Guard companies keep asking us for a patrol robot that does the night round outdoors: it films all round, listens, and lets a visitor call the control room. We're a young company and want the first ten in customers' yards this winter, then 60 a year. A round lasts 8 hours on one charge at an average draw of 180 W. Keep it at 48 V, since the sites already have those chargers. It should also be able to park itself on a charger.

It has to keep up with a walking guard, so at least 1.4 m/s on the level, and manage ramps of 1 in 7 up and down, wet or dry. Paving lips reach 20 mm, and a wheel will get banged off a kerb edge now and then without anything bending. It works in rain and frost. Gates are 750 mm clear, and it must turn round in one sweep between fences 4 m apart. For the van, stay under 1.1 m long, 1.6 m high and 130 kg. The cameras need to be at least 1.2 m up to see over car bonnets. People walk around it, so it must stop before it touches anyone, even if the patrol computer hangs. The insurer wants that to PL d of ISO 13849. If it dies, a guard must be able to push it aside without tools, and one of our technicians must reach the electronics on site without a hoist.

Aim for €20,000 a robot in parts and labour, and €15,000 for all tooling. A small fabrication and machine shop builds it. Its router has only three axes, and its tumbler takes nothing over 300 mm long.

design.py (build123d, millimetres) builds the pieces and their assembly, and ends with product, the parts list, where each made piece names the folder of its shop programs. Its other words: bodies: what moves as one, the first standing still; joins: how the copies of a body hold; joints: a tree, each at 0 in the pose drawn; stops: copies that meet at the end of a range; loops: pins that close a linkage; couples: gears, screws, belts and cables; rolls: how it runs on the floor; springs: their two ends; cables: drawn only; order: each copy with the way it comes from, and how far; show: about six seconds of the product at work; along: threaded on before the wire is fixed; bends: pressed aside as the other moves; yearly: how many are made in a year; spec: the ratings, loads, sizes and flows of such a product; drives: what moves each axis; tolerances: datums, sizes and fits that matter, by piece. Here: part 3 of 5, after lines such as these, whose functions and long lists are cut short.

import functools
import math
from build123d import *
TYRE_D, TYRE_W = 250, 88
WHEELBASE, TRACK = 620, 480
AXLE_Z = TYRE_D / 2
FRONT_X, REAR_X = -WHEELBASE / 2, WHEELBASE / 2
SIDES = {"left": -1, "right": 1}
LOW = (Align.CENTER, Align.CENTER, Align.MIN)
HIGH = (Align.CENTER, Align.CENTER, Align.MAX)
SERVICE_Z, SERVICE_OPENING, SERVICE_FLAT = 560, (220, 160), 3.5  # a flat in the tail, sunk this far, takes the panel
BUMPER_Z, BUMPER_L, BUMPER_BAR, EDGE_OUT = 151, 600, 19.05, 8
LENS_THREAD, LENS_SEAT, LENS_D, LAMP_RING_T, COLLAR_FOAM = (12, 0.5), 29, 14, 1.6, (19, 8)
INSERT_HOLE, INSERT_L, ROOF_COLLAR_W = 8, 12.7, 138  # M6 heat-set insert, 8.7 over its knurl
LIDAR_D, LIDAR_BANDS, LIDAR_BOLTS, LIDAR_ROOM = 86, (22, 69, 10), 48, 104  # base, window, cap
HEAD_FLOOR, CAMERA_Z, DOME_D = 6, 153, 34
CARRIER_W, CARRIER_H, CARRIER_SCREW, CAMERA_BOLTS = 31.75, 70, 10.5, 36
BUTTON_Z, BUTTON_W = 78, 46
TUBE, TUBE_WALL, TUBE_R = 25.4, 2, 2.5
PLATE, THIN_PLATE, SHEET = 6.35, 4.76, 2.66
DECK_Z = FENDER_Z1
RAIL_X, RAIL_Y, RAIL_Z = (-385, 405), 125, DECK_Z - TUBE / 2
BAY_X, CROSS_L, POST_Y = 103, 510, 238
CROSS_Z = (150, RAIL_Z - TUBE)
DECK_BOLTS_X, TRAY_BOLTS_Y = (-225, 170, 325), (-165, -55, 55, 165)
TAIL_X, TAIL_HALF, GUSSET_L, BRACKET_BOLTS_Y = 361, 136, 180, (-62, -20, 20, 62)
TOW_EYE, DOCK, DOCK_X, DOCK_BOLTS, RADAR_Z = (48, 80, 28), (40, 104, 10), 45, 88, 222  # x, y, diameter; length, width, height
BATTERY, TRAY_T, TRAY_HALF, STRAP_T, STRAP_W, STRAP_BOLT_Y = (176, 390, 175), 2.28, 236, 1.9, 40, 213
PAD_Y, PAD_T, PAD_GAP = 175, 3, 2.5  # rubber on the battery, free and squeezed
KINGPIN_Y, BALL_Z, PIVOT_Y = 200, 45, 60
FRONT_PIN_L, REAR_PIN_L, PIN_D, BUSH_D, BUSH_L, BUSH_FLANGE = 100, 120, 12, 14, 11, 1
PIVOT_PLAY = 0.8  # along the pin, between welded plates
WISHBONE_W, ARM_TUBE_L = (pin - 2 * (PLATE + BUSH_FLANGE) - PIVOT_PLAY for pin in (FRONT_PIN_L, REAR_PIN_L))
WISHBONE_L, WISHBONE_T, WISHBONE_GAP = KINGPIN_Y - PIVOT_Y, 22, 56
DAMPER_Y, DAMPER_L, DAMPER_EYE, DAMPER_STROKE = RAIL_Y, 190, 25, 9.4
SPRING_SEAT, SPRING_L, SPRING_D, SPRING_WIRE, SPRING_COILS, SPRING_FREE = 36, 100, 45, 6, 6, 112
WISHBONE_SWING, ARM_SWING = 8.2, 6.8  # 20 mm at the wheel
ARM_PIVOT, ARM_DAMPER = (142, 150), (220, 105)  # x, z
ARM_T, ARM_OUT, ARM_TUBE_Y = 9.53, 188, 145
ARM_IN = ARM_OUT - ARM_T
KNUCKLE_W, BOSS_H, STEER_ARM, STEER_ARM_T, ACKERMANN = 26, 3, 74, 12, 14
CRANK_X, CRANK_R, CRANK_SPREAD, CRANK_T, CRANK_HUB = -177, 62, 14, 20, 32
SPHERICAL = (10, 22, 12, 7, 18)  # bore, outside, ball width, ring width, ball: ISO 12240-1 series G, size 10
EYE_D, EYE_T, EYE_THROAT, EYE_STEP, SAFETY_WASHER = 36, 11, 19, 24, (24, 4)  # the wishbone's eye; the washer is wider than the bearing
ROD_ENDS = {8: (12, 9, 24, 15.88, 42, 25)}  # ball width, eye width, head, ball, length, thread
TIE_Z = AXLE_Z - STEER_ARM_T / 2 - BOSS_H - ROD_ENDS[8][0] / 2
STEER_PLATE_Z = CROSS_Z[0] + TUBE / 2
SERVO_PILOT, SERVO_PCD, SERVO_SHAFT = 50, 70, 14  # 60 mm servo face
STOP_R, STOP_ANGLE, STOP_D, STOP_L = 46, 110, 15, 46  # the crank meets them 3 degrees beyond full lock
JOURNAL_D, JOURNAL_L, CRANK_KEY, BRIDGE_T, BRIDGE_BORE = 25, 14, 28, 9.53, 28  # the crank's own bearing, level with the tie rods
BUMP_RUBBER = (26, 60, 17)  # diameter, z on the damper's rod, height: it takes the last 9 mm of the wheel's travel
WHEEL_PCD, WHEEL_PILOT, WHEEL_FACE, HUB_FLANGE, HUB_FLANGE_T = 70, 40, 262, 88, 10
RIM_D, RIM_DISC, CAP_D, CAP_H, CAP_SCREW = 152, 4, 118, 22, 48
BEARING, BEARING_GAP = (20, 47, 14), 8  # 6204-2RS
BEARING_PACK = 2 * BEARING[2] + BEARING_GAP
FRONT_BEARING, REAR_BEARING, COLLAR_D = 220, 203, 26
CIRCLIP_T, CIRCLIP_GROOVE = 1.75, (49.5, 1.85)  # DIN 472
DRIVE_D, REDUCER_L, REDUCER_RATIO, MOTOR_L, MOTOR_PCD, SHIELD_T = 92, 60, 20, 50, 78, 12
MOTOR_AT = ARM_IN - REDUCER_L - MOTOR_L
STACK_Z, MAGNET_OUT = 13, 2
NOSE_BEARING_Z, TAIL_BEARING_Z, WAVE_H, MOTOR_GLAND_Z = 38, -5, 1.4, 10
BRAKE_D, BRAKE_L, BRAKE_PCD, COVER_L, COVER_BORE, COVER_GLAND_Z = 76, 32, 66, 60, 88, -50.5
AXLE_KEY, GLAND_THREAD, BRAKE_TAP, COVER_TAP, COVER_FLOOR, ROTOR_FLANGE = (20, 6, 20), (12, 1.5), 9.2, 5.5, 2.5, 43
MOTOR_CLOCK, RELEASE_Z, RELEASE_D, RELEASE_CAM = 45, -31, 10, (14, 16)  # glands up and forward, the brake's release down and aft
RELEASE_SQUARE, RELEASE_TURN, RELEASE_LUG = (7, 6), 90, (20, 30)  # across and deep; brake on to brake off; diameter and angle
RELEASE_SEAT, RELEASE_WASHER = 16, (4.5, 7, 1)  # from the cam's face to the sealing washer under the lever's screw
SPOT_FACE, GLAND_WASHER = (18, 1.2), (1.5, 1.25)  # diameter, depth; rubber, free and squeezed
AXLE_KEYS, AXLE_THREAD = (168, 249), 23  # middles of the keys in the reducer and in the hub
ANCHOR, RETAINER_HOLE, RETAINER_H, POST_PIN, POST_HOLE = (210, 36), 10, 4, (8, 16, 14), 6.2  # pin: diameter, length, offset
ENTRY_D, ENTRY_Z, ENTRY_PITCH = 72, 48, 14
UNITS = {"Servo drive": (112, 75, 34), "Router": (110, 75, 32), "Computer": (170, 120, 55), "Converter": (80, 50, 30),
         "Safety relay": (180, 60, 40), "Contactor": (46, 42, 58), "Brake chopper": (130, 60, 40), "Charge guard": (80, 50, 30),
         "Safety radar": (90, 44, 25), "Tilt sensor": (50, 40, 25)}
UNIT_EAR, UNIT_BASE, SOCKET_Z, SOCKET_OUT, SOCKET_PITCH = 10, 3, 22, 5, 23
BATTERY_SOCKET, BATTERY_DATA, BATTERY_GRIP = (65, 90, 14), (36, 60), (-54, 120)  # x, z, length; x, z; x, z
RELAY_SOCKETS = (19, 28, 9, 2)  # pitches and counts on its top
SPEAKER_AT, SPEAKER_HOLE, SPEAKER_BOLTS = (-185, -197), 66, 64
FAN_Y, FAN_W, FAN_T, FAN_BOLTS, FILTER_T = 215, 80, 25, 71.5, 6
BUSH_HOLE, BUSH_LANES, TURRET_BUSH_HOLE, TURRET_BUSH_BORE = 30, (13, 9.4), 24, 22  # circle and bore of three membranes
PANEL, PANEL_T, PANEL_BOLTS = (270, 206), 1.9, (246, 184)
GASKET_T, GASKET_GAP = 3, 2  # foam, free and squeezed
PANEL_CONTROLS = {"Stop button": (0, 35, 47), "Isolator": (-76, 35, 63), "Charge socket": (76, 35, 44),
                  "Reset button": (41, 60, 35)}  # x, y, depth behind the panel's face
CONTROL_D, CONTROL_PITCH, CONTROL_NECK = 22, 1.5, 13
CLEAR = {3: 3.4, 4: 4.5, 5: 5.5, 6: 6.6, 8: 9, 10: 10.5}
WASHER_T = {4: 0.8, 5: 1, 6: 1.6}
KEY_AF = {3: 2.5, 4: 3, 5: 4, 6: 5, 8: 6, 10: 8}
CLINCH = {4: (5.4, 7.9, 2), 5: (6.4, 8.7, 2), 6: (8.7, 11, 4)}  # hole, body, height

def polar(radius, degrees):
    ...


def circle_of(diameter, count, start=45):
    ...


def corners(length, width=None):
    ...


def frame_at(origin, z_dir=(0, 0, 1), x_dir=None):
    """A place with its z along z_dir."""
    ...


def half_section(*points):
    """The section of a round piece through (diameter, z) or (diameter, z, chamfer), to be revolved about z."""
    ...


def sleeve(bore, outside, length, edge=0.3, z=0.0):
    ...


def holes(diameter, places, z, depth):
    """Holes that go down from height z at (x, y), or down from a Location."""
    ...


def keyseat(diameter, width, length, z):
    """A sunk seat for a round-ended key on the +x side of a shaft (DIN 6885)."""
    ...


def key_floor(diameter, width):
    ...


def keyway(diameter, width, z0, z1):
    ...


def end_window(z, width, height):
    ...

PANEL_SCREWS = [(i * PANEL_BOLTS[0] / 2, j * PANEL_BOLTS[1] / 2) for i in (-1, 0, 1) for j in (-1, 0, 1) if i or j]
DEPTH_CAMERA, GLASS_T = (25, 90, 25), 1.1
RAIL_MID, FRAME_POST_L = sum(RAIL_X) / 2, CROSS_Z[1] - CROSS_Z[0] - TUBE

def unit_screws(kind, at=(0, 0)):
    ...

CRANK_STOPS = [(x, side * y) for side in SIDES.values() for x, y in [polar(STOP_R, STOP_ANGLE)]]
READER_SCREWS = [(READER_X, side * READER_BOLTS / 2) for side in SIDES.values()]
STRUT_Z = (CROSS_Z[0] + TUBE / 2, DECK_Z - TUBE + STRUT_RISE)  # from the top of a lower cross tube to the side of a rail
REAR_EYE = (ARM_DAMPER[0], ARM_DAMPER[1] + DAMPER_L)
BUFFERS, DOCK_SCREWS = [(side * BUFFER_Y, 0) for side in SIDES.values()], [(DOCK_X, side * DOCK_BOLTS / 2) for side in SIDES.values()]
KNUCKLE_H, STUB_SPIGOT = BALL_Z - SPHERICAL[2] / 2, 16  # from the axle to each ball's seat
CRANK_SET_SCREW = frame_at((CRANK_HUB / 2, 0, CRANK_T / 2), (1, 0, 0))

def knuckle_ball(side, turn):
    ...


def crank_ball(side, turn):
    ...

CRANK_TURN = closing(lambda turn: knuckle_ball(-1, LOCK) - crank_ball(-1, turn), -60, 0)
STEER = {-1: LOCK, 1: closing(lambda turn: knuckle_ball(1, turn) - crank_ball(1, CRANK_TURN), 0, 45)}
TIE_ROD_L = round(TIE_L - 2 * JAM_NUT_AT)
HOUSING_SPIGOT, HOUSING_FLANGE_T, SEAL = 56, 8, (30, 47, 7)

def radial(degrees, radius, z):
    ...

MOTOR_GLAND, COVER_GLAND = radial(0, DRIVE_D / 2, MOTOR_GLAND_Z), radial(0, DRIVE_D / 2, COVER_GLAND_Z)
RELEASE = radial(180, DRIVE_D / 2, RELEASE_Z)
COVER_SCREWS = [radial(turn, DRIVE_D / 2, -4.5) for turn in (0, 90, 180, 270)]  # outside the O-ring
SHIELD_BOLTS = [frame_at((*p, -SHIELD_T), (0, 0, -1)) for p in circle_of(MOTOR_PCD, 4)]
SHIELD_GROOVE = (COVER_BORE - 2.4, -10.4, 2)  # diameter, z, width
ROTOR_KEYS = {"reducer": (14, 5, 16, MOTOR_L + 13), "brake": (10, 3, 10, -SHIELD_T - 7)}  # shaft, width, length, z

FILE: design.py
def make_panel_gasket():
    with BuildPart() as part:
        with BuildSketch():
            RectangleRounded(*PANEL, 12)
            RectangleRounded(SERVICE_OPENING[0] + 4, SERVICE_OPENING[1] + 4, 6, mode=Mode.SUBTRACT)
        extrude(amount=GASKET_T)
        holes(10, PANEL_SCREWS, GASKET_T, GASKET_T)
    return part.part


# ================================================================ standard parts
def turned(*points):
    with BuildPart() as part:
        revolve(half_section(*points), Axis.Z)
    return part.part


def hexagon(across, z, height, mode=Mode.ADD):
    with BuildSketch(Plane.XY.offset(z)) as sketch:
        RegularPolygon(across / 2, 6, major_radius=False)
    extrude(sketch.sketch, amount=height, mode=mode)


def make_screw(standard, size, length):
    """Cap (ISO4762), button (ISO7380) or countersunk (ISO10642) screw with a hexagon socket."""
    cap = {3: 5.5, 4: 7, 5: 8.5, 6: 10, 8: 13, 10: 16}[size]
    button = {3: 5.7, 4: 7.6, 5: 9.5, 6: 10.5}.get(size, 0)
    head = {"ISO4762": [(size, 0), (cap, 0), (cap, size, 0.1 * size), (0, size)],
            "ISO7380": [(size, 0), (button, 0), (button, 0.08 * size), (0.8 * button, 0.36 * size), (0.5 * button, 0.55 * size),
                        (0, 0.55 * size)],
            "ISO10642": [(size, -0.62 * size), (2.24 * size, 0), (0, 0)]}[standard]
    with BuildPart() as part:
        revolve(half_section((0, -length), (size, -length, min(0.12 * size, 0.6)), *head), Axis.Z)
        hexagon(KEY_AF[size] * (1 if standard == "ISO4762" else 0.8), head[-1][1], -0.45 * size, Mode.SUBTRACT)
    return part.part


NUTS = {"ISO10511": {4: (7, 3.2, 5), 6: (10, 5.2, 7), 8: (13, 6.8, 9.2), 10: (16, 8.4, 11.4), 12: (18, 10.8, 14.4)},
        "ISO4035": {8: (13, 4, 4)}, "panel": {22: (26, 6, 6)}}


def make_nut(standard, size):
    across, flats, height = NUTS[standard][size]
    with BuildPart() as part:
        hexagon(across, 0, flats)
        Cylinder(0.45 * across, height, align=LOW)
        holes(size, [(0, 0)], height, height)
    return part.part


def make_washer(bore, outside, thickness):
    return turned((bore, 0), (outside, 0), (outside, thickness), (bore, thickness))


def make_shoulder_screw(length):
    """ISO 7379, with the head's seat on z = 0."""
    with BuildPart() as part:
        revolve(half_section((0, -length - 16), (10, -length - 16, 0.6), (10, -length), (PIN_D - 0.02, -length, 0.3), (PIN_D - 0.02, 0),
                             (18, 0), (18, 8, 0.8), (0, 8)), Axis.Z)
        hexagon(6, 8, -4.9, Mode.SUBTRACT)
    return part.part


def make_pivot_bush():
    return turned((PIN_D + 0.04, -BUSH_L), (BUSH_D + 0.04, -BUSH_L, 0.4), (BUSH_D + 0.04, 0), (20, 0), (20, BUSH_FLANGE),
                  (PIN_D + 0.04, BUSH_FLANGE))


def make_bearing_ring(size, outer):
    """Balls, cage and seals are drawn in one with the outer ring, whose rib runs in the inner ring's groove"""
    bore, outside, width, race = {"6204": (*BEARING, 28.6), "6002": (15, 32, 9, 20.4), "6001": (12, 28, 8, 17.1)}[size]
    track = lambda play: [(race + 2 * play, width / 2 - 1.5 + play), (race - 2 + 2 * play, width / 2 - 1.5 + play),
                          (race - 2 + 2 * play, width / 2 + 1.5 - play), (race + 2 * play, width / 2 + 1.5 - play)]
    if not outer:
        return turned((bore, 0, 0.4), (race, 0), *track(0), (race, width), (bore, width, 0.4))
    rim = outside - race + bore
    return turned((race + 0.1, 0.3), (rim, 0.3), (rim, 0), (outside, 0, 0.4), (outside, width, 0.4), (rim, width), (rim, width - 0.3),
                  (race + 0.1, width - 0.3), *track(0.05)[::-1])


def make_circlip():
    with BuildPart() as part:
        with BuildSketch():
            Circle(CIRCLIP_GROOVE[0] / 2 - 0.02)
            with Locations((0, -1)):
                Circle(21.3, mode=Mode.SUBTRACT)
            with Locations((0, -23)):
                Rectangle(7.3, 8, mode=Mode.SUBTRACT)
        extrude(amount=CIRCLIP_T)
    return part.part


def make_wave_washer():
    """Three waves, at its working height."""
    sheet, wave = 0.3, (WAVE_H - 0.3) / 2
    rim = lambda d: Edge.make_spline([(*polar(d / 2, a), wave + polar(wave, 3 * a)[0]) for a in range(0, 360, 10)], periodic=True)
    with BuildPart() as part:
        extrude(Face.make_surface_from_curves(rim(23), rim(27.6)), amount=sheet, dir=(0, 0, 1))
    return part.part


def make_shaft_seal():
    bore, outside, width = SEAL
    return turned((bore, 0), (bore + 3, 0), (bore + 3, 4.5), (outside - 4, 4.5), (outside - 4, 0), (outside, 0, 0.5), (outside, width),
                  (bore, width), (bore + 1.5, 4))


def make_o_ring(bore, cord):
    with BuildPart() as part:
        Torus((bore + cord) / 2, cord / 2)
    return part.part


def make_set_screw(size, length):
    with BuildPart() as part:
        revolve(half_section((0, -length), (size, -length, 0.6), (size, 0, 0.4), (0, 0)), Axis.Z)
        hexagon(size / 2, 0, -2, Mode.SUBTRACT)
    return part.part


def make_captive_screw():
    """Its waist floats in the retainer, whose lip and lifting spring aren't drawn"""
    with BuildPart() as part:
        revolve(half_section((0, -18), (6, -18, 1), (6, -10, 0.5), (4.5, -10), (4.5, 0), (12, 0), (12, 6, 0.6), (0, 6)), Axis.Z)
        hexagon(KEY_AF[6], 6, -3, Mode.SUBTRACT)
    return part.part


def make_screw_retainer():
    """Its shank is drawn plain, at the mean of its knurl"""
    shank = RETAINER_HOLE + 0.08
    return turned((7.5, -4.5), (shank, -4.5, 0.4), (shank, 0), (14, 0), (14, RETAINER_H, 0.4), (7.5, RETAINER_H))


def make_post_pin():
    diameter, length, _ = POST_PIN
    return turned((0, 0), (diameter, 0, 0.5), (diameter, length, 0.5), (0, length))


def make_crank_bush():
    return turned((JOURNAL_D + 0.04, -9.5), (BRIDGE_BORE + 0.04, -9.5, 0.4), (BRIDGE_BORE + 0.04, 0), (35, 0), (35, 1.5),
                  (JOURNAL_D + 0.04, 1.5, 0.5))


def make_spherical_ring():
    _, outside, _, width, ball = SPHERICAL
    with BuildPart() as part:
        revolve(half_section((0, -width / 2), (outside, -width / 2, 0.4), (outside, width / 2, 0.4), (0, width / 2)), Axis.Z)
        Sphere(ball / 2 + 0.03, mode=Mode.SUBTRACT)
    return part.part


def make_safety_washer():
    outside, height = SAFETY_WASHER
    return turned((10.2, 0), (13.4, 0), (15, height / 2), (outside, height / 2), (outside, height), (10.2, height))


def make_key(width, length):
    """Lies along z with its underside on x = 0."""
    with BuildPart() as part:
        with BuildSketch(Plane.YZ):
            SlotOverall(length, width, rotation=90)
        extrude(amount=width)
    return part.part


def make_rod_end(size):
    """The ball's bore runs along z, the stud along +x."""
    _, eye, head, ball, length, thread = ROD_ENDS[size]
    with BuildPart() as part:
        Cylinder(head / 2, eye)
        fillet(part.edges().filter_by(GeomType.CIRCLE), 0.15 * eye)
        with Locations(frame_at((ball / 2, 0, 0), (1, 0, 0))):
            Cylinder(size / 2, length - ball / 2, align=LOW)
        Sphere(ball / 2 + 0.03, mode=Mode.SUBTRACT)
    return part.part


def make_ball(bore, width, ball):
    """The inner ring of a rod end or a spherical bearing."""
    with BuildPart() as part:
        Sphere(ball / 2)
        Box(2 * ball, 2 * ball, width, mode=Mode.INTERSECT)
        Cylinder(bore / 2 + 0.02, width, mode=Mode.SUBTRACT)
    return part.part


def make_insert():
    """Drawn at the size of its hole, into which the knurl melts"""
    return turned((6, -INSERT_L), (INSERT_HOLE, -INSERT_L), (INSERT_HOLE, 0), (6, 0))


def make_clinch_nut(size):
    hole, body, height = CLINCH[size]
    return turned((size, -0.9), (hole, -0.9), (hole, 0), (body, 0), (body, height), (size, height))

def make_slot_nut():
    with BuildPart() as part:
        with BuildSketch(Plane.YZ):
            Polygon((-8, 0), (-8, -2.3), (-6.1, -4.2), (6.1, -4.2), (8, -2.3), (8, 0), (3.9, 0), (3.9, 1.6), (-3.9, 1.6), (-3.9, 0), align=None)
        extrude(amount=3.9, both=True)
        holes(6, [(0, 0)], 2, 7)
    return part.part


def make_hood_pin():
    return turned((0, 0), (6, 0), (6, 16, 0.6), (0, 16))


def make_battery_pad():
    return turned((0, -PAD_T), (16.8, -PAD_T), (20, 0), (0, 0))


def make_rubber_mount(d, height, size, stud):
    """With a stud at each end."""
    return turned((0, -stud), (size, -stud, 0.5), (size, 0), (d, 0), (d, 2), (d - 1.5, height / 2), (d, height - 2), (d, height),
                  (size, height), (size, height + stud, 0.5), (0, height + stud))


def make_gland():
    with BuildPart() as part:
        revolve(half_section((7.4, -8), (12, -8, 0.6), (12, 5.5), (16.7, 5.5), (16.7, 22, 2.3), (7.4, 22)), Axis.Z)
        hexagon(15, 0, 3.5)
        holes(7.4, [(0, 0)], 22, 30)
    return part.part


def make_cable_bush(hole, bore):
    return turned((bore, -7), (hole, -7, 0.6), (hole, 0), (hole + 4, 0), (hole + 4, 2), (bore, 2, 1))


def make_deck_grommet():
    """Slit to its rim, so that it goes round leads that have their plugs. The membranes, which close on the leads, aren't drawn"""
    with BuildPart() as part:
        revolve(half_section((0, -7), (BUSH_HOLE, -7, 0.6), (BUSH_HOLE, 0), (BUSH_HOLE + 4, 0), (BUSH_HOLE + 4, 2), (0, 2)), Axis.Z)
        with PolarLocations(BUSH_LANES[0] / 2, 3):
            Cylinder(BUSH_LANES[1] / 2, 20, mode=Mode.SUBTRACT)
            Box(BUSH_HOLE, 0.2, 20, align=(Align.MIN, Align.CENTER, Align.CENTER), mode=Mode.SUBTRACT)
    return part.part


def make_cable_entry():
    """Slit like the grommets: the plugs pass through the box's opening before it snaps in."""
    with BuildPart() as part:
        revolve(half_section((0, -6), (ENTRY_D, -6, 1), (ENTRY_D, 0), (ENTRY_D + 6, 0), (ENTRY_D + 6, 3), (0, 3)), Axis.Z)
        for row, count in ((-1, 3), (0, 5), (1, 3)):
            with Locations((row * ENTRY_PITCH, 0)):
                with GridLocations(1, ENTRY_PITCH, 1, count):
                    Cylinder(5.6, 20, mode=Mode.SUBTRACT)
                with Locations((0, (ENTRY_D - (count - 1) * ENTRY_PITCH) / 2)):
                    Box(0.2, ENTRY_D, 20, mode=Mode.SUBTRACT)
    return part.part


# ================================================================ bought units
def make_tyre():
    """10 x 3.5-6 block tread, about its middle plane."""
    half, blocks = TYRE_W / 2, 20
    side = [(RIM_D, 34), (172, 34), (178, 41), (200, half), (226, 42), (243, 34), (TYRE_D - 1.5, 18), (TYRE_D - 14, 17), (TYRE_D - 14, 13),
            (TYRE_D, 12)]
    with BuildPart() as part:
        revolve(half_section(*((d, -z) for d, z in side), *side[::-1]), Axis.Z)
        groove = [(TYRE_D / 2 - 7, 0), (TYRE_D / 2 + 2, 0), (TYRE_D / 2 + 2, half + 2), (105, half + 2), (108, 38), (115, 30),
                  (TYRE_D / 2 - 7, 18)]
        with BuildPart(mode=Mode.PRIVATE) as notch:
            with BuildSketch(Plane.XZ):
                Polygon(*groove, align=None)
            extrude(amount=6.5, both=True)
        add([Rot(0, 0, 360 * (k + way) / blocks) * Rot(180 * flip, 0, 0) * notch.part for k in range(blocks)
             for flip, way in ((0, 0.25), (1, 0.75))], mode=Mode.SUBTRACT)
    return part.part


DISC_Z = WHEEL_FACE - TRACK / 2


def make_rim():
    inside = RIM_D - 5
    with BuildPart() as part:
        revolve(half_section((inside, -37), (171, -37), (171, -34), (RIM_D, -34), (RIM_D, 34), (171, 34), (171, 37), (inside, 37),
                             (inside - 6, DISC_Z + RIM_DISC), (WHEEL_PILOT, DISC_Z + RIM_DISC), (WHEEL_PILOT, DISC_Z, 0.5),
                             (inside, DISC_Z)), Axis.Z)
        holes(CLEAR[8], circle_of(WHEEL_PCD, 4), DISC_Z + RIM_DISC, RIM_DISC)
        holes(4, circle_of(2 * CAP_SCREW, 2, 0), DISC_Z + RIM_DISC, RIM_DISC)
    return part.part


PISTON_Z, DAMPER_MOUTH = 110, 82


def damper_eye(z):
    with Locations(frame_at((0, 0, z), (1, 0, 0))):
        Cylinder(11, 14)
        Cylinder(8.1, DAMPER_EYE)
        Cylinder(5.05, DAMPER_EYE, mode=Mode.SUBTRACT)


def make_damper_rod():
    """All of the damper stands along z from its lower eye; the pins lie along x."""
    with BuildPart() as part:
        revolve(half_section((0, 8), (13, 8), (13, SPRING_SEAT - 10), (SPRING_D, SPRING_SEAT - 3), (SPRING_D, SPRING_SEAT),
                             (32, SPRING_SEAT), (32, SPRING_SEAT + 4), (BUMP_RUBBER[0], SPRING_SEAT + 4), BUMP_RUBBER[:2],
                             (10, BUMP_RUBBER[1]), (10, PISTON_Z), (23.9, PISTON_Z), (23.9, PISTON_Z + 10), (0, PISTON_Z + 10)), Axis.Z)
        damper_eye(0)
    return part.part


def make_damper_body():
    low, high = PISTON_Z - DAMPER_STROKE, PISTON_Z + 10 + DAMPER_STROKE
    with BuildPart() as part:
        revolve(half_section((10.1, DAMPER_MOUTH), (30, DAMPER_MOUTH, 1), (30, DAMPER_L - 24, 1), (13, DAMPER_L - 20), (13, DAMPER_L - 8),
                             (0, DAMPER_L - 8), (0, high), (24, high), (24, low), (10.1, low)), Axis.Z)
        damper_eye(DAMPER_L)
    return part.part


def make_bump_rubber():
    diameter, z, height = BUMP_RUBBER
    return turned((10, z), (diameter, z), (diameter - 4, z + height, 2), (10, z + height))


def make_preload_ring():
    return turned((30, 0), (SPRING_D, 0), (SPRING_D, 8, 1), (30, 8))


def make_reducer_case():
    """z from the motor's face to the output's."""
    with BuildPart() as part:
        revolve(half_section((SERVO_PILOT, 0, 0.5), (DRIVE_D, 0, 0.5), (DRIVE_D, REDUCER_L, 0.5), (SERVO_PILOT - 0.03, REDUCER_L),
                             (SERVO_PILOT - 0.03, REDUCER_L + 4, 0.5), (35.2, REDUCER_L + 4), (35.2, 44), (62, 44), (62, 18), (24.2, 18),
                             (24.2, 3), (SERVO_PILOT, 3)), Axis.Z)
        holes(6, circle_of(SERVO_PCD, 4), REDUCER_L, 15)
        holes(4, [frame_at((*p, 0), (0, 0, -1)) for p in circle_of(MOTOR_PCD, 4, 45 - MOTOR_CLOCK)], 0, 15)
    return part.part


def make_reducer_input():
    with BuildPart() as part:
        revolve(half_section((14, 3.5, 0.5), (24, 3.5), (24, 18.05), (24.8, 18.05), (24.8, 30.45), (0, 30.45), (0, 26), (14, 26)), Axis.Z)
        keyway(14, 5, 0, 26)
    return part.part


def make_reducer_output():
    with BuildPart() as part:
        revolve(half_section((0, 30.5), (25, 30.5), (25, 18.5), (61, 18.5), (61, 43.8), (35, 43.8), (35, REDUCER_L + 4),
                             (20, REDUCER_L + 4, 0.5), (20, 34), (0, 34)), Axis.Z)
        keyway(20, 6, 34, REDUCER_L + 4)
    return part.part


def make_brake_body():
    """z from the face that it is bolted to."""
    with BuildPart() as part:
        revolve(half_section((20, 5.5), (BRAKE_D, 5.5), (BRAKE_D, 9.5), (58, 9.5), (58, 9.7), (BRAKE_D, 9.7), (BRAKE_D, BRAKE_L, 1),
                             (20, BRAKE_L)), Axis.Z)
        with Locations(*circle_of(BRAKE_PCD, 3, 90)):
            Cylinder(3.5, 6, align=LOW)
        holes(4.3, circle_of(BRAKE_PCD, 3, 90), BRAKE_L, BRAKE_L)
        cam, (diameter, length), (reach, lug) = radial(0, BRAKE_D / 2, -RELEASE_Z - SHIELD_T), RELEASE_CAM, RELEASE_LUG
        holes(diameter + 0.1, [cam], 0, length)
        holes(diameter + 2.1, [cam], 2.05 - length, 2.1)
        track = cam * Rot(0, 0, -(RELEASE_TURN + lug) / 2)  # its ends stop the cam's lug
        revolve(track * sleeve(diameter, reach + 0.2, 2.1, 0.05, -length - 0.05), cam.z_axis, RELEASE_TURN + lug, mode=Mode.SUBTRACT)
    return part.part


def make_brake_cam():
    """z from the brake's rim outward. A quarter turn lifts the armature; that, the detents and the switch aren't drawn"""
    (diameter, length), (across, deep), (reach, lug) = RELEASE_CAM, RELEASE_SQUARE, RELEASE_LUG
    with BuildPart() as part:
        revolve(half_section((4, -length), (diameter + 2, -length), (diameter + 2, 2 - length), (diameter, 2 - length), (diameter, 0), (4, 0)),
                Axis.Z)
        revolve(Rot(0, 0, 180 - (RELEASE_TURN + lug) / 2) * sleeve(diameter, reach, 2, 0.2, -length), Axis.Z, lug)
        Box(across, across, deep, align=HIGH, mode=Mode.SUBTRACT)
    return part.part


RELEASE_GROOVE = (7.6, 4, 2)  # diameter, z, width


def make_release_lever():
    """Goes through the closed cover, in which its O-ring seals. Its square turns the cam both ways: a hand's 3 N m against a stop
    is 35 MPa on the flats and 40 MPa of shear in the groove. A screw down its middle holds it in, and carries no torque."""
    (groove, z, width), spindle, neck = RELEASE_GROOVE, RELEASE_D - 0.06, (DRIVE_D - BRAKE_D) / 2 + 1
    (across, deep), top = RELEASE_SQUARE, neck + 12
    with BuildPart() as part:
        revolve(half_section((0, 0), (spindle, 0), (spindle, z), (groove, z), (groove, z + width), (spindle, z + width), (spindle, neck),
                             (14, neck), (14, top, 1), (0, top)), Axis.Z)
        with BuildSketch():
            RectangleRounded(across - 0.05, across - 0.05, 0.5)
        extrude(amount=0.5 - deep)
        chamfer(part.faces().sort_by(Axis.Z)[0].edges(), 0.3)
        with BuildSketch(Plane.XZ):
            with Locations((0, neck + 6.5)):
                SlotOverall(36, 10)
        extrude(amount=2, both=True)
        holes(CLEAR[4], [(0, 0)], top, top + deep)
        holes(8, [(0, 0)], top, top - RELEASE_SEAT)
    return part.part


def make_brake_disc():
    with BuildPart() as part:
        revolve(half_section((10, 0.05, 0.3), (57, 0.05), (57, 5.45), (18, 5.45), (18, 14), (10, 14)), Axis.Z)
        keyway(10, 3, 0, 14)
    return part.part


def make_encoder_body():
    return turned((17, 0), (38, 0), (38, 12, 1), (0, 12), (0, 10.8), (33, 10.8), (33, 1.5), (17, 1.5))


def make_encoder_disc():
    return turned((10.02, 2), (16, 2), (16, 5), (31, 5), (31, 6), (16, 6), (16, 9), (10.02, 9))


SERVO_L, SERVO_FACE_Z = 135, STEER_PLATE_Z + PLATE
CRANK_Z = TIE_Z + ROD_ENDS[8][0] / 2 + BOSS_H
SERVO_TIP = CRANK_Z - JOURNAL_L + 0.5 - SERVO_FACE_Z


def make_servo_case():
    with BuildPart() as part:
        Cylinder(30, 66, align=LOW)
        for z, height in ((0, 14), (66, SERVO_L - 66)):
            with BuildSketch(Plane.XY.offset(z)):
                RectangleRounded(60, 60, 5)
            extrude(amount=height)
        Cylinder(SERVO_PILOT / 2, 3, align=HIGH)
        with Locations(frame_at((0, 30, 100), (0, 1, 0))):  # socket
            Cylinder(9, 10, align=LOW)
        holes(18.1, [(0, 0)], 20, 23)
        holes(5, circle_of(SERVO_PCD, 4), 12, 12)
    return part.part


def make_servo_shaft():
    shoulder, end = CRANK_Z + CRANK_T - SERVO_FACE_Z, SERVO_TIP
    with BuildPart() as part:
        revolve(half_section((5, end), (SERVO_SHAFT - 0.02, end, 0.5), (SERVO_SHAFT - 0.02, shoulder), (18, shoulder), (18, 19.9),
                             (0, 19.9), (0, end + 14), (5, end + 14)), Axis.Z)
        keyseat(SERVO_SHAFT, 5, CRANK_KEY, shoulder - (CRANK_T + JOURNAL_L) / 2)
    return part.part


def make_angle_ring():
    return turned((18.04, -19), (28, -19), (28, -11), (41, -11), (41, -1), (18.04, -1))


def make_angle_reader():
    with BuildPart() as part:
        with Locations((33.5, 0, 0)):
            Box(25, 35, 10, align=HIGH)
        holes(CLEAR[3], READER_SCREWS, 0, 10)
    return part.part


def make_battery():
    x, z, length = BATTERY_SOCKET
    with BuildPart() as part:
        Box(*BATTERY, align=LOW)
        fillet(part.edges(), 5)
        with Locations(*(frame_at((x, side * BATTERY[1] / 2, z), (0, side, 0)) for side in SIDES.values())):  # load and charge sockets
            Cylinder(12, length, align=LOW)
        with Locations(frame_at((BATTERY_DATA[0], BATTERY[1] / 2, BATTERY_DATA[1]), (0, 1, 0))):
            Cylinder(7, length, align=LOW)
        with Locations(*((BATTERY_GRIP[0], side * BATTERY[1] / 2, BATTERY_GRIP[1]) for side in SIDES.values())):
            Box(56, 36, 26, mode=Mode.SUBTRACT)
    return part.part


def make_unit(kind):
    """A boxed unit on a base with two ears, with a row of sockets in each end, or two rows on its top."""
    length, width, height = UNITS[kind]
    with BuildPart() as part:
        Box(length + 2 * UNIT_EAR + 10, width, UNIT_BASE, align=LOW)
        Box(length, width, height, align=LOW)
        if kind == "Safety relay":
            with Locations((0, 0, height)), GridLocations(*RELAY_SOCKETS):
                Cylinder(6, SOCKET_OUT, align=LOW)
        elif width >= 50:
            with Locations((0, 0, height)), GridLocations(1, 8, 1, width // 8 - 1):  # cooling fins
                Box(length, 4, 6, align=HIGH, mode=Mode.SUBTRACT)
            with Locations(*(frame_at((way * length / 2, 0, SOCKET_Z), (way, 0, 0)) for way in (-1, 1))), GridLocations(1, SOCKET_PITCH, 1,
                    width // SOCKET_PITCH):
                Cylinder(6, SOCKET_OUT, align=LOW)
        holes(CLEAR[4], unit_screws(kind), UNIT_BASE, UNIT_BASE)
    return part.part


def fan_frame(height, bore):
    with BuildSketch() as sketch:
        RectangleRounded(FAN_W, FAN_W, 4)
        Circle(bore / 2, mode=Mode.SUBTRACT)
    extrude(sketch.sketch, amount=height)
    holes(CLEAR[4], corners(FAN_BOLTS), height, height)


def make_fan():
    """The rotor is drawn in one with the frame"""
    with BuildPart() as part:
        fan_frame(FAN_T, FAN_W - 4)
        Cylinder(16, FAN_T, align=LOW)
        Box(FAN_W - 2, 4, 2, align=LOW)
        with Locations((0, 0, 14)), PolarLocations(25.5, 7):
            Box(22, 20, 1.2, rotation=(35, 0, 0))
    return part.part


def make_fan_filter():
    with BuildPart() as part:
        fan_frame(FILTER_T, FAN_W - 6)
        with GridLocations(8, 1, 9, 1):
            Box(2, FAN_W - 4, 3, align=LOW, mode=Mode.ADD)
        holes(CLEAR[4], corners(FAN_BOLTS), FILTER_T, FILTER_T)
    return part.part


def make_speaker():
    with BuildPart() as part:
        with BuildSketch():
            RectangleRounded(78, 78, 6)
        extrude(amount=3)
        revolve(half_section((0, 3), (70, 3), (46, 20), (46, 34), (0, 34)), Axis.Z)
        revolve(half_section((0, 0), (66, 0), (24, 14), (0, 11)), Axis.Z, mode=Mode.SUBTRACT)
        holes(CLEAR[4], corners(SPEAKER_BOLTS), 3, 3)
    return part.part


def panel_fitting(head, tail=((0, -CONTROL_NECK),)):
    """A threaded neck for a 22 mm hole, with outlines before and behind it as (diameter, z); what moves is drawn at rest"""
    return turned(*tail, (CONTROL_D, -CONTROL_NECK, 0.6), (CONTROL_D, 0), *head, (0, head[-1][1]))


def make_isolator():
    with BuildPart() as part:
        add(panel_fitting([(46, 0), (46, 4), (30, 4), (30, 10)]))
        with Locations((0, 0, 10)):
            Box(10, 40, 14, align=LOW)
    return part.part


def make_isolator_contacts():
    """The block that clips on the neck, behind the nut."""
    with BuildPart() as part:
        with BuildSketch(Plane.XY.offset(-CONTROL_NECK)):
            RectangleRounded(46, 46, 2)
        extrude(amount=CONTROL_NECK - PANEL_CONTROLS["Isolator"][2])
    return part.part


def make_charge_socket():
    depth = PANEL_CONTROLS["Charge socket"][2]
    return panel_fitting([(32, 0), (32, 4), (28, 4), (28, 16, 2)], [(0, -depth), (20, -depth), (20, -CONTROL_NECK)])


def make_reset_button():
    depth = PANEL_CONTROLS["Reset button"][2]
    return panel_fitting([(28, 0), (28, 4, 1), (20, 4), (20, 6, 1)], [(0, -depth), (20, -depth), (20, -CONTROL_NECK)])


def make_dock_contacts():
    """Two plates that look down on the sprung contacts of a charging dock."""
    length, width, height = DOCK
    with BuildPart() as part:
        Box(length, width, height - 1, align=HIGH)
        with GridLocations(1, 40, 1, 2):
            Box(length - 6, 28, height, align=HIGH)
        holes(CLEAR[6], [(0, y) for _, y in DOCK_SCREWS], 0, height)
        holes(11, [(0, y) for _, y in DOCK_SCREWS], -3, height)
    return part.part


def make_safety_edge():
    with BuildPart() as part:
        with BuildSketch(Plane.YZ) as section:
            Rectangle(BUMPER_BAR, EDGE_OUT, align=(Align.CENTER, Align.MIN))
            fillet(section.vertices().group_by(Axis.Y)[-1], 6)
        extrude(amount=BUMPER_L / 2, both=True)
    return part.part


def make_lidar_base():
    with BuildPart() as part:
        revolve(half_section((0, 0), (LIDAR_D, 0), (LIDAR_D, LIDAR_BANDS[0], 2), (0, LIDAR_BANDS[0])), Axis.Z)
        holes(4, corners(LIDAR_BOLTS), 9, 9)
    return part.part


def make_lidar_window():
    return turned((0, 0), (LIDAR_D - 5, 0), (LIDAR_D - 5, LIDAR_BANDS[1]), (0, LIDAR_BANDS[1]))


def make_lidar_cap():
    return turned((0, 0), (LIDAR_D - 2, 0), (LIDAR_D - 2, LIDAR_BANDS[2], 3), (0, LIDAR_BANDS[2]))


def make_camera():
    with BuildPart() as part:
        Box(CAMERA_BOLTS + 8, 28, 2, align=LOW)
        Box(27, 27, 15, align=LOW)
        Cylinder(8, LENS_SEAT, align=LOW)  # holder for an M12 lens
        holes(LENS_THREAD[0], [(0, 0)], LENS_SEAT, 11)
        holes(CLEAR[3], [(way * CAMERA_BOLTS / 2, 0) for way in (-1, 1)], 2, 2)
    return part.part


def make_camera_lens():
    return turned((0, -10), (LENS_THREAD[0], -10, 0.3), (LENS_THREAD[0], 0), (LENS_D, 0), (LENS_D, 5.5), (9, 6.6), (0, 7))


def make_lamp_ring():
    with BuildPart() as part:
        revolve(half_section((12.2, 0), (28, 0), (28, LAMP_RING_T), (12.2, LAMP_RING_T)), Axis.Z)
        with PolarLocations(11.6, 6):
            Cylinder(1.6, LAMP_RING_T + 2, align=LOW)
    return part.part


def make_camera_dome():
    """Stands on its seat in the head's wall."""
    edge = DOME_D / 2
    with BuildPart() as part:
        with BuildSketch(Plane.XZ):
            with BuildLine():
                outer = ThreePointArc((edge, 2), (edge * 0.55, 7), (0, 9))
                inner = ThreePointArc((edge - 2, 1.2), (edge * 0.5, 5.6), (0, 7.4))
                Polyline(outer @ 0, (edge, 0), (edge - 2, 0), inner @ 0)
                Line(outer @ 1, inner @ 1)
            make_face()
        revolve(axis=Axis.Z)
    return part.part


def make_button_bezel():
    with BuildPart() as part:
        with BuildSketch():
            RectangleRounded(BUTTON_W, BUTTON_W, 8)
        extrude(amount=4)
        Cylinder(CONTROL_D / 2, 20, align=HIGH)
        holes(20, [(0, 0)], 4, 3)
    return part.part


def make_button_face():
    return turned((0, 1), (20, 1), (20, 4.5, 0.8), (0, 4.5))


def make_microphone():
    return turned((0, -6), (10, -6), (10, 0, 0.5), (0, 0))


def make_antenna():
    return turned((0, 0), (54, 0), (54, 14, 4), (0, 14))


def make_hood_glass():
    with BuildPart() as part:
        extrude(Plane.YZ * end_window(0, *DEPTH_CAMERA[1:]), amount=GLASS_T)
    return part.part


def make_depth_camera():
    depth, width, height = DEPTH_CAMERA
    with BuildPart() as part:
        extrude(Plane.YZ * end_window(0, width, height), amount=depth)
        holes(9, [frame_at((0, y, 0), (-1, 0, 0)) for y in (-30, -10, 10, 30)], 0, 1)
        holes(3, [frame_at((5, y, -height / 2), (0, 0, -1)) for y in (-22, 22)], 0, 7)
    return part.part


# ================================================================ assembly
PLACES, BODIES, FASTENERS = {}, {"frame": []}, {}
JOINS, JOINTS, LOOPS, STOPS, SPRINGS, BENDS, COUPLES, DRIVES, WHEELS = ([] for _ in range(9))
UP, DOWN, AHEAD, BEHIND = (0, 0, 1), (0, 0, -1), (-1, 0, 0), (1, 0, 0)
FLIP = Rot(180, 0, 0)


def xyz(vector):
    return [round(v, 3) + 0.0 for v in vector]


def axis_of(place, way=1):
    return xyz(place.z_axis.direction * way)


def fit(piece, place, body="frame"):
    """Places one more copy of the piece on the body, and gives the copy's name."""
    PLACES.setdefault(piece, []).append(place)
    BODIES.setdefault(body, []).append(name := f"{piece}-{len(PLACES[piece])}")
    return name


def put(copies, way=None, travel=60):
    """A step of the order of assembly."""
    return {"put": [copies] if isinstance(copies, str) else list(copies), **({"from": xyz(way), "travel": travel} if way else {})}


def group(name, steps, way, travel):
    return [{"group": name, "steps": steps}, put("@" + name, way, travel)]


def by_way(steps, *path):
    """The same steps along several straight moves, from the place outward."""
    return [{"put": step["put"], "path": [list(move) for move in path]} for step in steps]


def joined(copy, kind, *others):
    JOINS.extend([copy, other, kind] for other in others)
    return copy


def each(piece, places, travel, body="frame", join=(), way=1):
    """Steps that bring a copy to each place along the place's z; those that come the same way share a step."""
    steps = {}
    for place in places:
        copy = fit(piece, place, body)
        steps.setdefault(tuple(axis_of(place, way)), []).append(joined(copy, *join) if join else copy)
    return [put(copies, direction, travel) for direction, copies in steps.items()]


def screws(size, length, places, body="frame", standard="ISO4762"):
    """Where no locknut follows, the thread has a locking patch, which also seals it."""
    name = {"ISO4762": "Screw", "ISO7380": "Button screw", "ISO10642": "Countersunk screw"}[standard] + f" M{size}x{length}"
    FASTENERS[name] = f"{standard} M{size}x{length}"
    return each(name, places, length + 2, body)


def locknuts(size, places, body="frame"):
    FASTENERS[f"Locknut M{size}"] = f"ISO10511 M{size}"
    return each(f"Locknut M{size}", places, 2.2 * size, body)


def bolts(size, length, grip, places, body="frame"):
    """Screws with locknuts."""
    return screws(size, length, places, body) + locknuts(size, [p * Pos(0, 0, -grip) * FLIP for p in places], body)


def clinch_nuts(size, places, sheet, travel=100):
    """Pressed in from below, at places on the sheet's underside."""
    return each(f"Clinch nut M{size}", [p * FLIP for p in places], travel, join=("press", sheet))


def inserts(places, plastic):
    return each("Insert M6", places, 15, join=("press", plastic))


def snapped(piece, places, sheet):
    return each(piece, places, 15, join=("press", sheet))


def washered(size, length, places, standard="ISO4762"):
    """Screws on washers; on plastic they get a quarter of the usual torque, so that it doesn't creep."""
    return each(f"Washer M{size}", places, 10) + screws(size, length, [p * Pos(0, 0, WASHER_T[size]) for p in places], standard=standard)


def shell_screws(length, places):
    return washered(6, length, places, "ISO7380")


def on(place, points, z=0.0):
    return [place * Pos(*p, z) for p in points]


def bearing(size, place, inner_body, outer_body):
    return [fit(f"Bearing {size} inner ring", place, inner_body), fit(f"Bearing {size} outer ring", place, outer_body)]


def joint(name, kind, parent, at, axis, **more):
    JOINTS.append({"name": name, "type": kind, "on": parent, "moves": name, "at": xyz(at), "axis": xyz(axis), **more})


def welded_frame():
    across, upright, plate = Rot(0, 0, 90), Rot(0, 90, 0), lambda x: Plane.YZ.offset(x).location
    low = {way: fit("Cross tube", Pos(way * BAY_X, 0, CROSS_Z[0]) * across) for way in (-1, 1)}
    high = {way: fit("Cross tube", Pos(way * BAY_X, 0, CROSS_Z[1]) * across) for way in (-1, 1)}
    posts = {way: [joined(fit("Frame post", Pos(way * BAY_X, side * POST_Y, sum(CROSS_Z) / 2) * upright), "weld", low[way], high[way])
                   for side in SIDES.values()] for way in (-1, 1)}
    rails = {side: joined(fit("Top rail", Pos(RAIL_MID, side * RAIL_Y, RAIL_Z)), "weld", *high.values()) for side in SIDES.values()}
    bulkheads = [joined(fit("Bulkhead", plate(x)), "weld", *rails.values())
                 for x in (FRONT_X - FRONT_PIN_L / 2, FRONT_X + FRONT_PIN_L / 2 - PLATE)]
    tail = joined(fit("Tail plate", plate(TAIL_X)), "weld", *rails.values())
    shelf = joined(fit("Steering plate", Pos(CRANK_X, 0, STEER_PLATE_Z)), "weld", bulkheads[1], low[-1])
    upright_at = lambda x, y, z, thickness: Plane.XZ.offset(-y - thickness / 2).location * Pos(x, z)
    arm_lugs = [joined(fit(name, upright_at(ARM_PIVOT[0], side * (ARM_TUBE_Y + way * (REAR_PIN_L - PLATE) / 2), ARM_PIVOT[1], PLATE)),
                       "weld", *tubes) for name, way, tubes in (("Arm lug", 1, [low[1]]), ("Inner arm lug", -1, [low[1], high[1]]))
                for side in SIDES.values()]
    on_rail = lambda x, z, side, way: upright_at(x, side * RAIL_Y + way * (TUBE + THIN_PLATE) / 2, z, THIN_PLATE)
    damper_lugs = [joined(fit("Damper lug", on_rail(*REAR_EYE, side, way)), "weld", rails[side], low[1])
                   for side in SIDES.values() for way in (-1, 1)]
    struts = {side: joined(fit("Front strut", on_rail(-BAY_X, STRUT_Z[0], side, side)), "weld", rails[side], low[-1])
              for side in SIDES.values()}
    gussets = [joined(fit("Tail gusset", upright_at(TAIL_X + PLATE, side * RAIL_Y, DECK_Z - TUBE, THIN_PLATE)), "weld", tail, rails[side])
               for side in SIDES.values()]
    sleeves = lambda tube, points, z: each("Crush sleeve", on(Pos(), points, z - TUBE / 2), 30, join=("weld", tube))
    ladder = lambda way: [put(low[way]), *sleeves(low[way], [(way * BAY_X, y) for y in TRAY_BOLTS_Y], CROSS_Z[0]), put(posts[way], UP),
                          put(high[way], UP)]
    return [put(rails[-1]), *group("front ladder", ladder(-1) + [put(shelf, AHEAD, 30)], DOWN, 60),
            *group("rear ladder", ladder(1) + [put(arm_lugs, BEHIND)], DOWN, 60), put(rails[1], UP),
            *(step for side, rail in rails.items() for step in sleeves(rail, [(x, side * RAIL_Y) for x in DECK_BOLTS_X], RAIL_Z)),
            put(damper_lugs, BEHIND), put([*bulkheads, tail], DOWN, 280), put(gussets, BEHIND),
            *(put(strut, (0, side, 0), 30) for side, strut in struts.items())]


def pivot(place, length, body, arm):
    """Bushes for an arm, and its shoulder screw; place lies midway on the axis, with z toward the screw's head."""
    half = (length - PIVOT_PLAY) / 2 - PLATE - BUSH_FLANGE
    bushes = each("Pivot bush", [place * turn * Pos(0, 0, half) for turn in (Rot(), FLIP)], 15, body, ("press", arm))
    return bushes, each(f"Pivot screw {length}", [place * Pos(0, 0, length / 2)], length + 18) + locknuts(10,
            [place * FLIP * Pos(0, 0, length / 2)])


def damper(name, foot, arm):
    """A coil-over from its lower eye on the arm to the frame; the pins lie along the foot's x."""
    barrel, rod, pin = f"{name} damper", f"{name} damper rod", foot.x_axis.direction
    top, seat = (foot * Pos(0, 0, DAMPER_L)).position, foot * Pos(0, 0, SPRING_SEAT)
    pair = [fit("Damper body", foot, barrel), fit("Damper rod", foot, rod)]
    spring, ring, rubber = fit("Spring", seat), fit("Preload ring", seat * Pos(0, 0, SPRING_L), barrel), fit("Bump rubber", foot, rod)
    BENDS.append([rubber, pair[0]])
    joint(barrel, "hinge", "frame", top, pin)
    joint(rod, "slide", barrel, foot.position, UP, range=[-DAMPER_STROKE, DAMPER_STROKE])
    LOOPS.append({"between": [rod, arm], "at": xyz(foot.position), "axis": xyz(pin)})
    STOPS.extend({"joint": rod, "at": way * DAMPER_STROKE, "between": pair[::-1]} for way in (-1, 1))
    SPRINGS.append({"copy": spring, "from": [rod, xyz(seat.position)], "to": [barrel, xyz((seat * Pos(0, 0, SPRING_L)).position)]})
    return [put([*pair, rubber]), put(spring, UP, 170), put(ring, UP, 70)]


def rod_end(size, ball, face, link, holder):
    """A rod end at `ball` with its jam nut, screwed into `face`."""
    FASTENERS[f"Jam nut M{size}"] = f"ISO4035 M{size}"
    nut = fit(f"Jam nut M{size}", face, link)
    pair = [fit(f"Rod end M{size}", ball, link), fit(f"Rod end ball M{size}", ball, holder)]
    return group(pair[0], [put(pair), put(nut, axis_of(face, -1), 30)], axis_of(face), 30)


def wheel_bearings(place, turning, still, hub_turns, housing, shaft):
    """Two sealed 6204-2RS with spacers and a circlip, all put in from the inboard side of place."""
    inner, outer = (still, turning) if hub_turns else (turning, still)
    back, near, far = axis_of(place, -1), bearing("6204", place, inner, outer), bearing("6204", place * Pos(0, 0, BEARING[2] + BEARING_GAP),
            inner, outer)
    between = place * Pos(0, 0, BEARING[2])
    for inner_ring, outer_ring in (near, far):  # only the ring that turns under the load is pressed
        JOINS.append([outer_ring, housing, "press"] if hub_turns else [inner_ring, shaft, "press"])
    return [put(far, back, 70), put(fit("Outer spacer", between, outer), back), put(fit("Inner spacer", between, inner), back), put(near, back),
            put(fit("Circlip", place * Pos(0, 0, -CIRCLIP_T), outer), back, 40)]


def axle_nut(place, body):
    return each("Axle washer", [place], 25, body) + locknuts(12, [place * Pos(0, 0, 6)], body)


def wheel(name, face):
    """Goes on the hub whose face is at `face`."""
    middle, disc = face * Pos(0, 0, -DISC_Z), face * Pos(0, 0, RIM_DISC)
    tyre = fit("Tyre", middle, name)
    WHEELS.append([name, tyre])
    return [put([fit("Rim", middle, name), tyre], axis_of(face), 110), *screws(8, 16, on(disc, circle_of(WHEEL_PCD, 4)), name),
            *each("Hub cap", [disc], 30, name), *screws(4, 10, on(disc, circle_of(2 * CAP_SCREW, 2, 0), 6), name)]


def front_corner(label, side):
    knuckle_body, wheel_body, steps = f"{label} knuckle", f"front {label} wheel", []
    kingpin = Pos(FRONT_X, side * KINGPIN_Y, AXLE_Z) * Rot(0, 0, STEER[side])
    for level, way in (("lower", -1), ("upper", 1)):
        body = f"{label} {level} wishbone"
        root = Pos(FRONT_X, side * PIVOT_Y, AXLE_Z + way * BALL_Z) * Rot(0, 0, 90 - 90 * side) * Rot(0, 90 - 90 * way, 0)
        arm, ball = fit("Wishbone", root, body), root * Pos(0, WISHBONE_L)
        spherical = [joined(fit("Spherical bearing ring", ball, body), "press", arm), fit("Spherical bearing ball", ball, knuckle_body)]
        bushes, pin = pivot(frame_at(root.position, AHEAD), FRONT_PIN_L, body, arm)
        steps += group(body, [put(arm), *bushes, put(spherical, axis_of(ball), 20)], (0, side, 0), 120) + pin
        joint(body, "hinge", "frame", root.position, (side, 0, 0), **({"range": [-WISHBONE_SWING, WISHBONE_SWING]} if way < 0 else {}))
        if way < 0:
            joint(knuckle_body, "ball", body, ball.position, UP)
        else:
            LOOPS.append({"between": [body, knuckle_body], "at": xyz(ball.position), "type": "ball"})
    lower, foot = f"{label} lower wishbone", Pos(FRONT_X, side * DAMPER_Y, AXLE_Z - BALL_Z)
    steps += group(f"front {label} damper", damper(f"front {label}", foot, lower), DOWN, 230)
    top = foot * Pos(0, 0, DAMPER_L)
    for eye, spacer_name, grip, length, body, way in ((top, "Long spacer", FRONT_PIN_L + 4, 120, "frame", (0, side, 0)),
                                                      (foot, "Short spacer", WISHBONE_W, 100, lower, DOWN)):
        steps += [put([fit(spacer_name, frame_at(eye.position, (end, 0, 0)) * Pos(0, 0, DAMPER_EYE / 2 + 0.05), body) for end in (-1, 1)],
                      way, 40)]
        if eye is top:
            steps += each("Washer M10", [frame_at(top.position, end) * Pos(0, 0, FRONT_PIN_L / 2) for end in (AHEAD, BEHIND)], 10)
        steps += bolts(10, length, grip, [frame_at(eye.position, AHEAD) * Pos(0, 0, grip / 2)], body)
    upright = kingpin * Rot(90 - 90 * side, 0, 0)
    axle = upright * Rot(-90, 0, 0)
    face, inboard = axle * Pos(0, 0, WHEEL_FACE - KINGPIN_Y), axle * FLIP * Pos(0, 0, KNUCKLE_W / 2)
    knuckle, hub = fit("Knuckle", upright, knuckle_body), fit("Front hub", face, wheel_body)
    stub, seat = joined(fit("Stub axle", axle, knuckle_body), "press", knuckle), axle * Pos(0, 0, FRONT_BEARING - KINGPIN_Y)
    steps += group(knuckle_body, [put(knuckle), put(stub, axis_of(axle), 30), *each("Large washer M8", [inboard], 10, knuckle_body),
                                  *screws(8, 16, [inboard * Pos(0, 0, 2)], knuckle_body),
                                  *group(f"{label} hub", [put(hub), *wheel_bearings(seat, wheel_body, knuckle_body, True, hub, stub)],
                                         axis_of(axle), 70),
                                  *axle_nut(seat * Pos(0, 0, BEARING_PACK), knuckle_body)], (0, side, 0), 90)
    balls = [kingpin * turn * Pos(0, 0, KNUCKLE_H + SPHERICAL[2]) for turn in (Rot(), FLIP)]
    steps += each("Safety washer", balls, 10, knuckle_body) + screws(10, 35, [p * Pos(0, 0, SAFETY_WASHER[1]) for p in balls], knuckle_body)
    joint(wheel_body, "hinge", knuckle_body, face.position, axle.z_axis.direction * -side)
    return steps, wheel(wheel_body, face)

def steering():
    face, under, body = Pos(CRANK_X, 0, SERVO_FACE_Z), Pos(CRANK_X, 0, STEER_PLATE_Z), "steering"
    turn, crank_at = Rot(0, 0, CRANK_TURN), Pos(CRANK_X, 0, CRANK_Z) * Rot(0, 0, CRANK_TURN)
    servo = [fit("Steering servo", face), fit("Servo shaft", face * turn, body)]
    joint(body, "hinge", "frame", face.position, UP, range=[0, round(-2 * CRANK_TURN, 1)])
    DRIVES.append({"joint": body, "by": servo, "rated": 28, "peak": 50, "speed": 60, "brake": False})
    FASTENERS["Set screw M5x6"], tip = "ISO4026 M5x6", crank_at * FLIP * Pos(0, 0, JOURNAL_L)
    key_at = crank_at * Pos(key_floor(SERVO_SHAFT, 5), 0, (CRANK_T - JOURNAL_L) / 2)
    steps = [put(servo, UP, 70), *screws(5, 16, [p * FLIP for p in on(under, circle_of(SERVO_PCD, 4))]),
             put(joined(fit("Angle ring", under * turn, body), "glue", servo[1]), DOWN, 50), put(fit("Angle reader", under), DOWN),
             *screws(3, 16, [p * FLIP for p in on(under, READER_SCREWS, -10)]),
             put(fit(f"Key 5x5x{CRANK_KEY}", key_at, body), crank_at.x_axis.direction, 10),
             put(fit("Steering crank", crank_at, body), DOWN, 45),
             *each("Large washer M5", [tip], 10, body), *screws(5, 12, [tip * Pos(0, 0, 1.2)], body),
             *each("Set screw M5x6", [crank_at * CRANK_SET_SCREW * Pos(0, 0, -1)], 10, body)]
    for label, side in SIDES.items():
        link, knuckle = f"{label} tie rod", f"{label} knuckle"
        inner, outer = crank_ball(side, CRANK_TURN), knuckle_ball(side, STEER[side])
        way = (outer - inner).normalized()
        rod = frame_at((inner + outer - way * TIE_ROD_L) / 2, way)
        built, fitted = group(link, [put(fit("Tie rod", rod, link)), *rod_end(8, frame_at(inner, UP, way), rod * FLIP, link, body),
                                     *rod_end(8, frame_at(outer, UP, -way), rod * Pos(0, 0, TIE_ROD_L), link, knuckle)], DOWN, 100)
        steps += [built, *by_way([fitted], (0, 0, -8), (25, 0, 0), (0, 0, -120))]
        steps += [step for ball, holder in ((inner, body), (outer, knuckle))
                  for step in screws(8, 25, [Pos(ball) * FLIP * Pos(0, 0, ROD_ENDS[8][0] / 2)], holder)]
        joint(link, "ball", body, inner, way)
        LOOPS.append({"between": [link, knuckle], "at": xyz(outer), "type": "ball"})
    top = under * Pos(0, 0, -STOP_L)
    bridge = fit("Steering bridge", top * Pos(0, 0, -BRIDGE_T))
    return [*steps, *each("Crank stop", on(top, CRANK_STOPS), 20, way=-1),
            *group("bridge", [put(bridge), *each("Crank bush", [top], 15, join=("press", bridge))], DOWN, 30),
            *bolts(8, 75, BRIDGE_T + STOP_L + PLATE, [p * FLIP for p in on(top, CRANK_STOPS, -BRIDGE_T)])]


def motor_place(side):
    return drive_place(side, MOTOR_AT) * Rot(0, 0, side * MOTOR_CLOCK)


def gear_motor(label, side, arm, rotor, wheel_body):
    """Frameless motor, brake, encoder and reducer, about the open end of the motor's housing; flange sealant closes the flat joints."""
    motor, gears, release = motor_place(side), drive_place(side, MOTOR_AT + MOTOR_L), f"{label} brake release"
    at = lambda z: motor * Pos(0, 0, z)
    out, back, tail = axis_of(motor), axis_of(motor, -1), at(-SHIELD_T) * Rot(0, 180, 0)
    housing, shield, shaft = fit("Motor housing", motor, arm), fit("End shield", motor, arm), fit("Rotor shaft", motor, rotor)
    stator = [joined(fit("Stator", at(STACK_Z), arm), "glue", housing), fit("Windings", at(STACK_Z), arm)]
    magnets = joined(fit("Rotor", at(STACK_Z), rotor), "glue", shaft)
    nose_bearing, tail_bearing = bearing("6002", at(NOSE_BEARING_Z), rotor, arm), bearing("6001", at(TAIL_BEARING_Z), rotor, arm)
    joined(shaft, "press", nose_bearing[0], tail_bearing[0])
    keys = [fit(f"Key {w}x{w}x{length}", motor * Pos(key_floor(d, w), 0, z), rotor) for d, w, length, z in ROTOR_KEYS.values()]
    reducer = [fit("Reducer case", gears, arm), fit("Reducer input", at(MOTOR_L), rotor), fit("Reducer output", gears, wheel_body)]
    cam = motor * RELEASE * Pos(0, 0, (BRAKE_D - DRIVE_D) / 2)
    brake = [fit("Brake body", tail, arm), fit("Brake disc", at(-SHIELD_T) * FLIP, rotor), fit("Brake cam", cam, release)]
    joint(release, "hinge", arm, cam.position, axis_of(cam), range=[0, RELEASE_TURN], holds_by=brake[::2])
    STOPS.extend({"joint": release, "at": turn, "between": [brake[2], brake[0]]} for turn in (0, RELEASE_TURN))
    lever = [put(fit("Release lever", cam, release)),
             *each("Lever O ring", [cam * Pos(0, 0, RELEASE_GROOVE[1] + RELEASE_GROOVE[2] / 2)], 15, release, way=-1)]
    encoder = [joined(fit("Encoder body", tail * Pos(0, 0, BRAKE_L), arm), "glue", brake[0]),
               joined(fit("Encoder disc", tail * Pos(0, 0, BRAKE_L), rotor), "glue", shaft)]
    COUPLES.append({"follows": rotor, "drive": wheel_body, "ratio": REDUCER_RATIO, "between": reducer[1:], "unit": True})
    # 1.25 N m at 2400 rpm through 20:1 at 94 %: 1.6 m/s at full torque, where a slope of 15 degrees asks for 20 N m.
    # Only the rear wheels brake: nose down they hold 15 degrees on dry paving and 11 on wet, so routes are laid out to 10,
    # and the safety relay holds the speed downhill to what they can stop.
    DRIVES.append({"joint": wheel_body, "by": [stator[0], magnets], "rated": 23, "peak": 45, "speed": 720, "brake": True})
    seal = fit("O ring", at(SHIELD_GROOVE[1] + SHIELD_GROOVE[2] / 2), arm)
    spot_faces = [motor * gland * Pos(0, 0, -SPOT_FACE[1]) for gland in (MOTOR_GLAND, COVER_GLAND)]
    return [put(housing), put(stator, back),
            *group(f"{label} rotor", [put(shaft), put(magnets, back, 80), put(tail_bearing, back, 65), put(nose_bearing, out, 45)], back, 90),
            *group(f"{label} shield", [put(shield), *each("Wave washer", [at(TAIL_BEARING_Z - WAVE_H)], 15, arm), put(seal, back, 15)],
                   back, 70), put(keys, motor.x_axis.direction, 10), put(reducer, out, 30),
            *screws(4, 70, [motor * p for p in SHIELD_BOLTS], arm), put(brake, back, 50),
            *screws(4, 40, on(tail, circle_of(BRAKE_PCD, 3, 90), BRAKE_L), arm),
            put(encoder, back, 15), put(fit("Brake cover", motor, arm), back, 70),
            *screws(3, 6, [motor * p for p in COVER_SCREWS], arm, "ISO7380"), *group(release, lever, axis_of(cam), 20),
            *each("Lever washer", [cam * Pos(0, 0, RELEASE_SEAT)], 10, release),
            *screws(4, 30, [cam * Pos(0, 0, RELEASE_SEAT + RELEASE_WASHER[2])], release),
            *each("Gland washer", spot_faces, 10, arm), *each("Gland M12", [p * Pos(0, 0, GLAND_WASHER[1]) for p in spot_faces], 12, arm)]


def drive_place(side, y):
    """On the rear axle at that distance from the middle, with z outboard and x toward the arm's pivot."""
    return frame_at((REAR_X, side * y, AXLE_Z), (0, side, 0), (ARM_PIVOT[0] - REAR_X, 0, ARM_PIVOT[1] - AXLE_Z))


def rear_corner(label, side):
    arm, wheel_body, rotor, out, back = f"{label} trailing arm", f"rear {label} wheel", f"{label} motor", (0, side, 0), (0, -side, 0)
    root = lambda y, end=(REAR_X, AXLE_Z): frame_at((ARM_PIVOT[0], side * y, ARM_PIVOT[1]), out,
                                                    (end[0] - ARM_PIVOT[0], 0, end[1] - ARM_PIVOT[1]))
    at = functools.partial(drive_place, side)
    joint(arm, "hinge", "frame", root(ARM_TUBE_Y).position, (0, -1, 0), range=[-ARM_SWING, ARM_SWING])
    joint(wheel_body, "hinge", arm, at(WHEEL_FACE).position, (0, -1, 0))
    joint(rotor, "hinge", arm, at(MOTOR_AT).position, (0, -1, 0))
    tube = fit("Arm tube", root(ARM_TUBE_Y - ARM_TUBE_L / 2), arm)
    levers = [joined(fit("Damper lever", root(y, ARM_DAMPER), arm), "weld", tube)
              for y in (DAMPER_Y - TUBE / 2 - THIN_PLATE, DAMPER_Y + TUBE / 2)]
    plate = joined(fit("Arm plate", root(ARM_IN), arm), "weld", tube)
    bushes, pin = pivot(root(ARM_TUBE_Y), REAR_PIN_L, arm, tube)
    housing, axle = fit("Bearing housing", at(ARM_OUT), arm), fit("Rear axle", at(REAR_BEARING), wheel_body)
    key = lambda y: put(fit("Key 6x6x20", at(y) * Pos(key_floor(*AXLE_KEY[:2]), 0, 0), wheel_body), at(y).x_axis.direction, 8)
    seal = joined(fit("Shaft seal", at(REAR_BEARING + BEARING_PACK + 4), arm), "press", housing)
    foot, grip = Pos(ARM_DAMPER[0], side * DAMPER_Y, ARM_DAMPER[1]) * Rot(0, 0, 90), TUBE + 2 * THIN_PLATE
    eye = lambda z: [frame_at((foot * Pos(0, 0, z)).position, back) * Pos(0, 0, grip / 2)]
    steps = [put(tube), put(levers[0], back, 30), put(levers[1], out), put(plate, out, 25), *bushes,
             *group(f"{label} axle", [put(housing), *wheel_bearings(at(REAR_BEARING), wheel_body, arm, False, housing, axle),
                                      put(axle, back, 110), key(AXLE_KEYS[0]), key(AXLE_KEYS[1]), put(seal, out, 40)], out, 45),
             *group(f"{label} gear motor", gear_motor(label, side, arm, rotor, wheel_body), back, 35),
             *screws(6, 30, on(at(ARM_OUT), circle_of(SERVO_PCD, 4), HOUSING_FLANGE_T), arm),
             put(fit("Drive hub", at(WHEEL_FACE), wheel_body), out, 50), *axle_nut(at(WHEEL_FACE), wheel_body),
             *group(f"rear {label} damper", damper(f"rear {label}", foot, arm), UP, 60), *bolts(10, 50, grip, eye(0), arm)]
    return group(arm, steps, DOWN, 260) + pin + bolts(10, 50, grip, eye(DAMPER_L)), wheel(wheel_body, at(WHEEL_FACE))
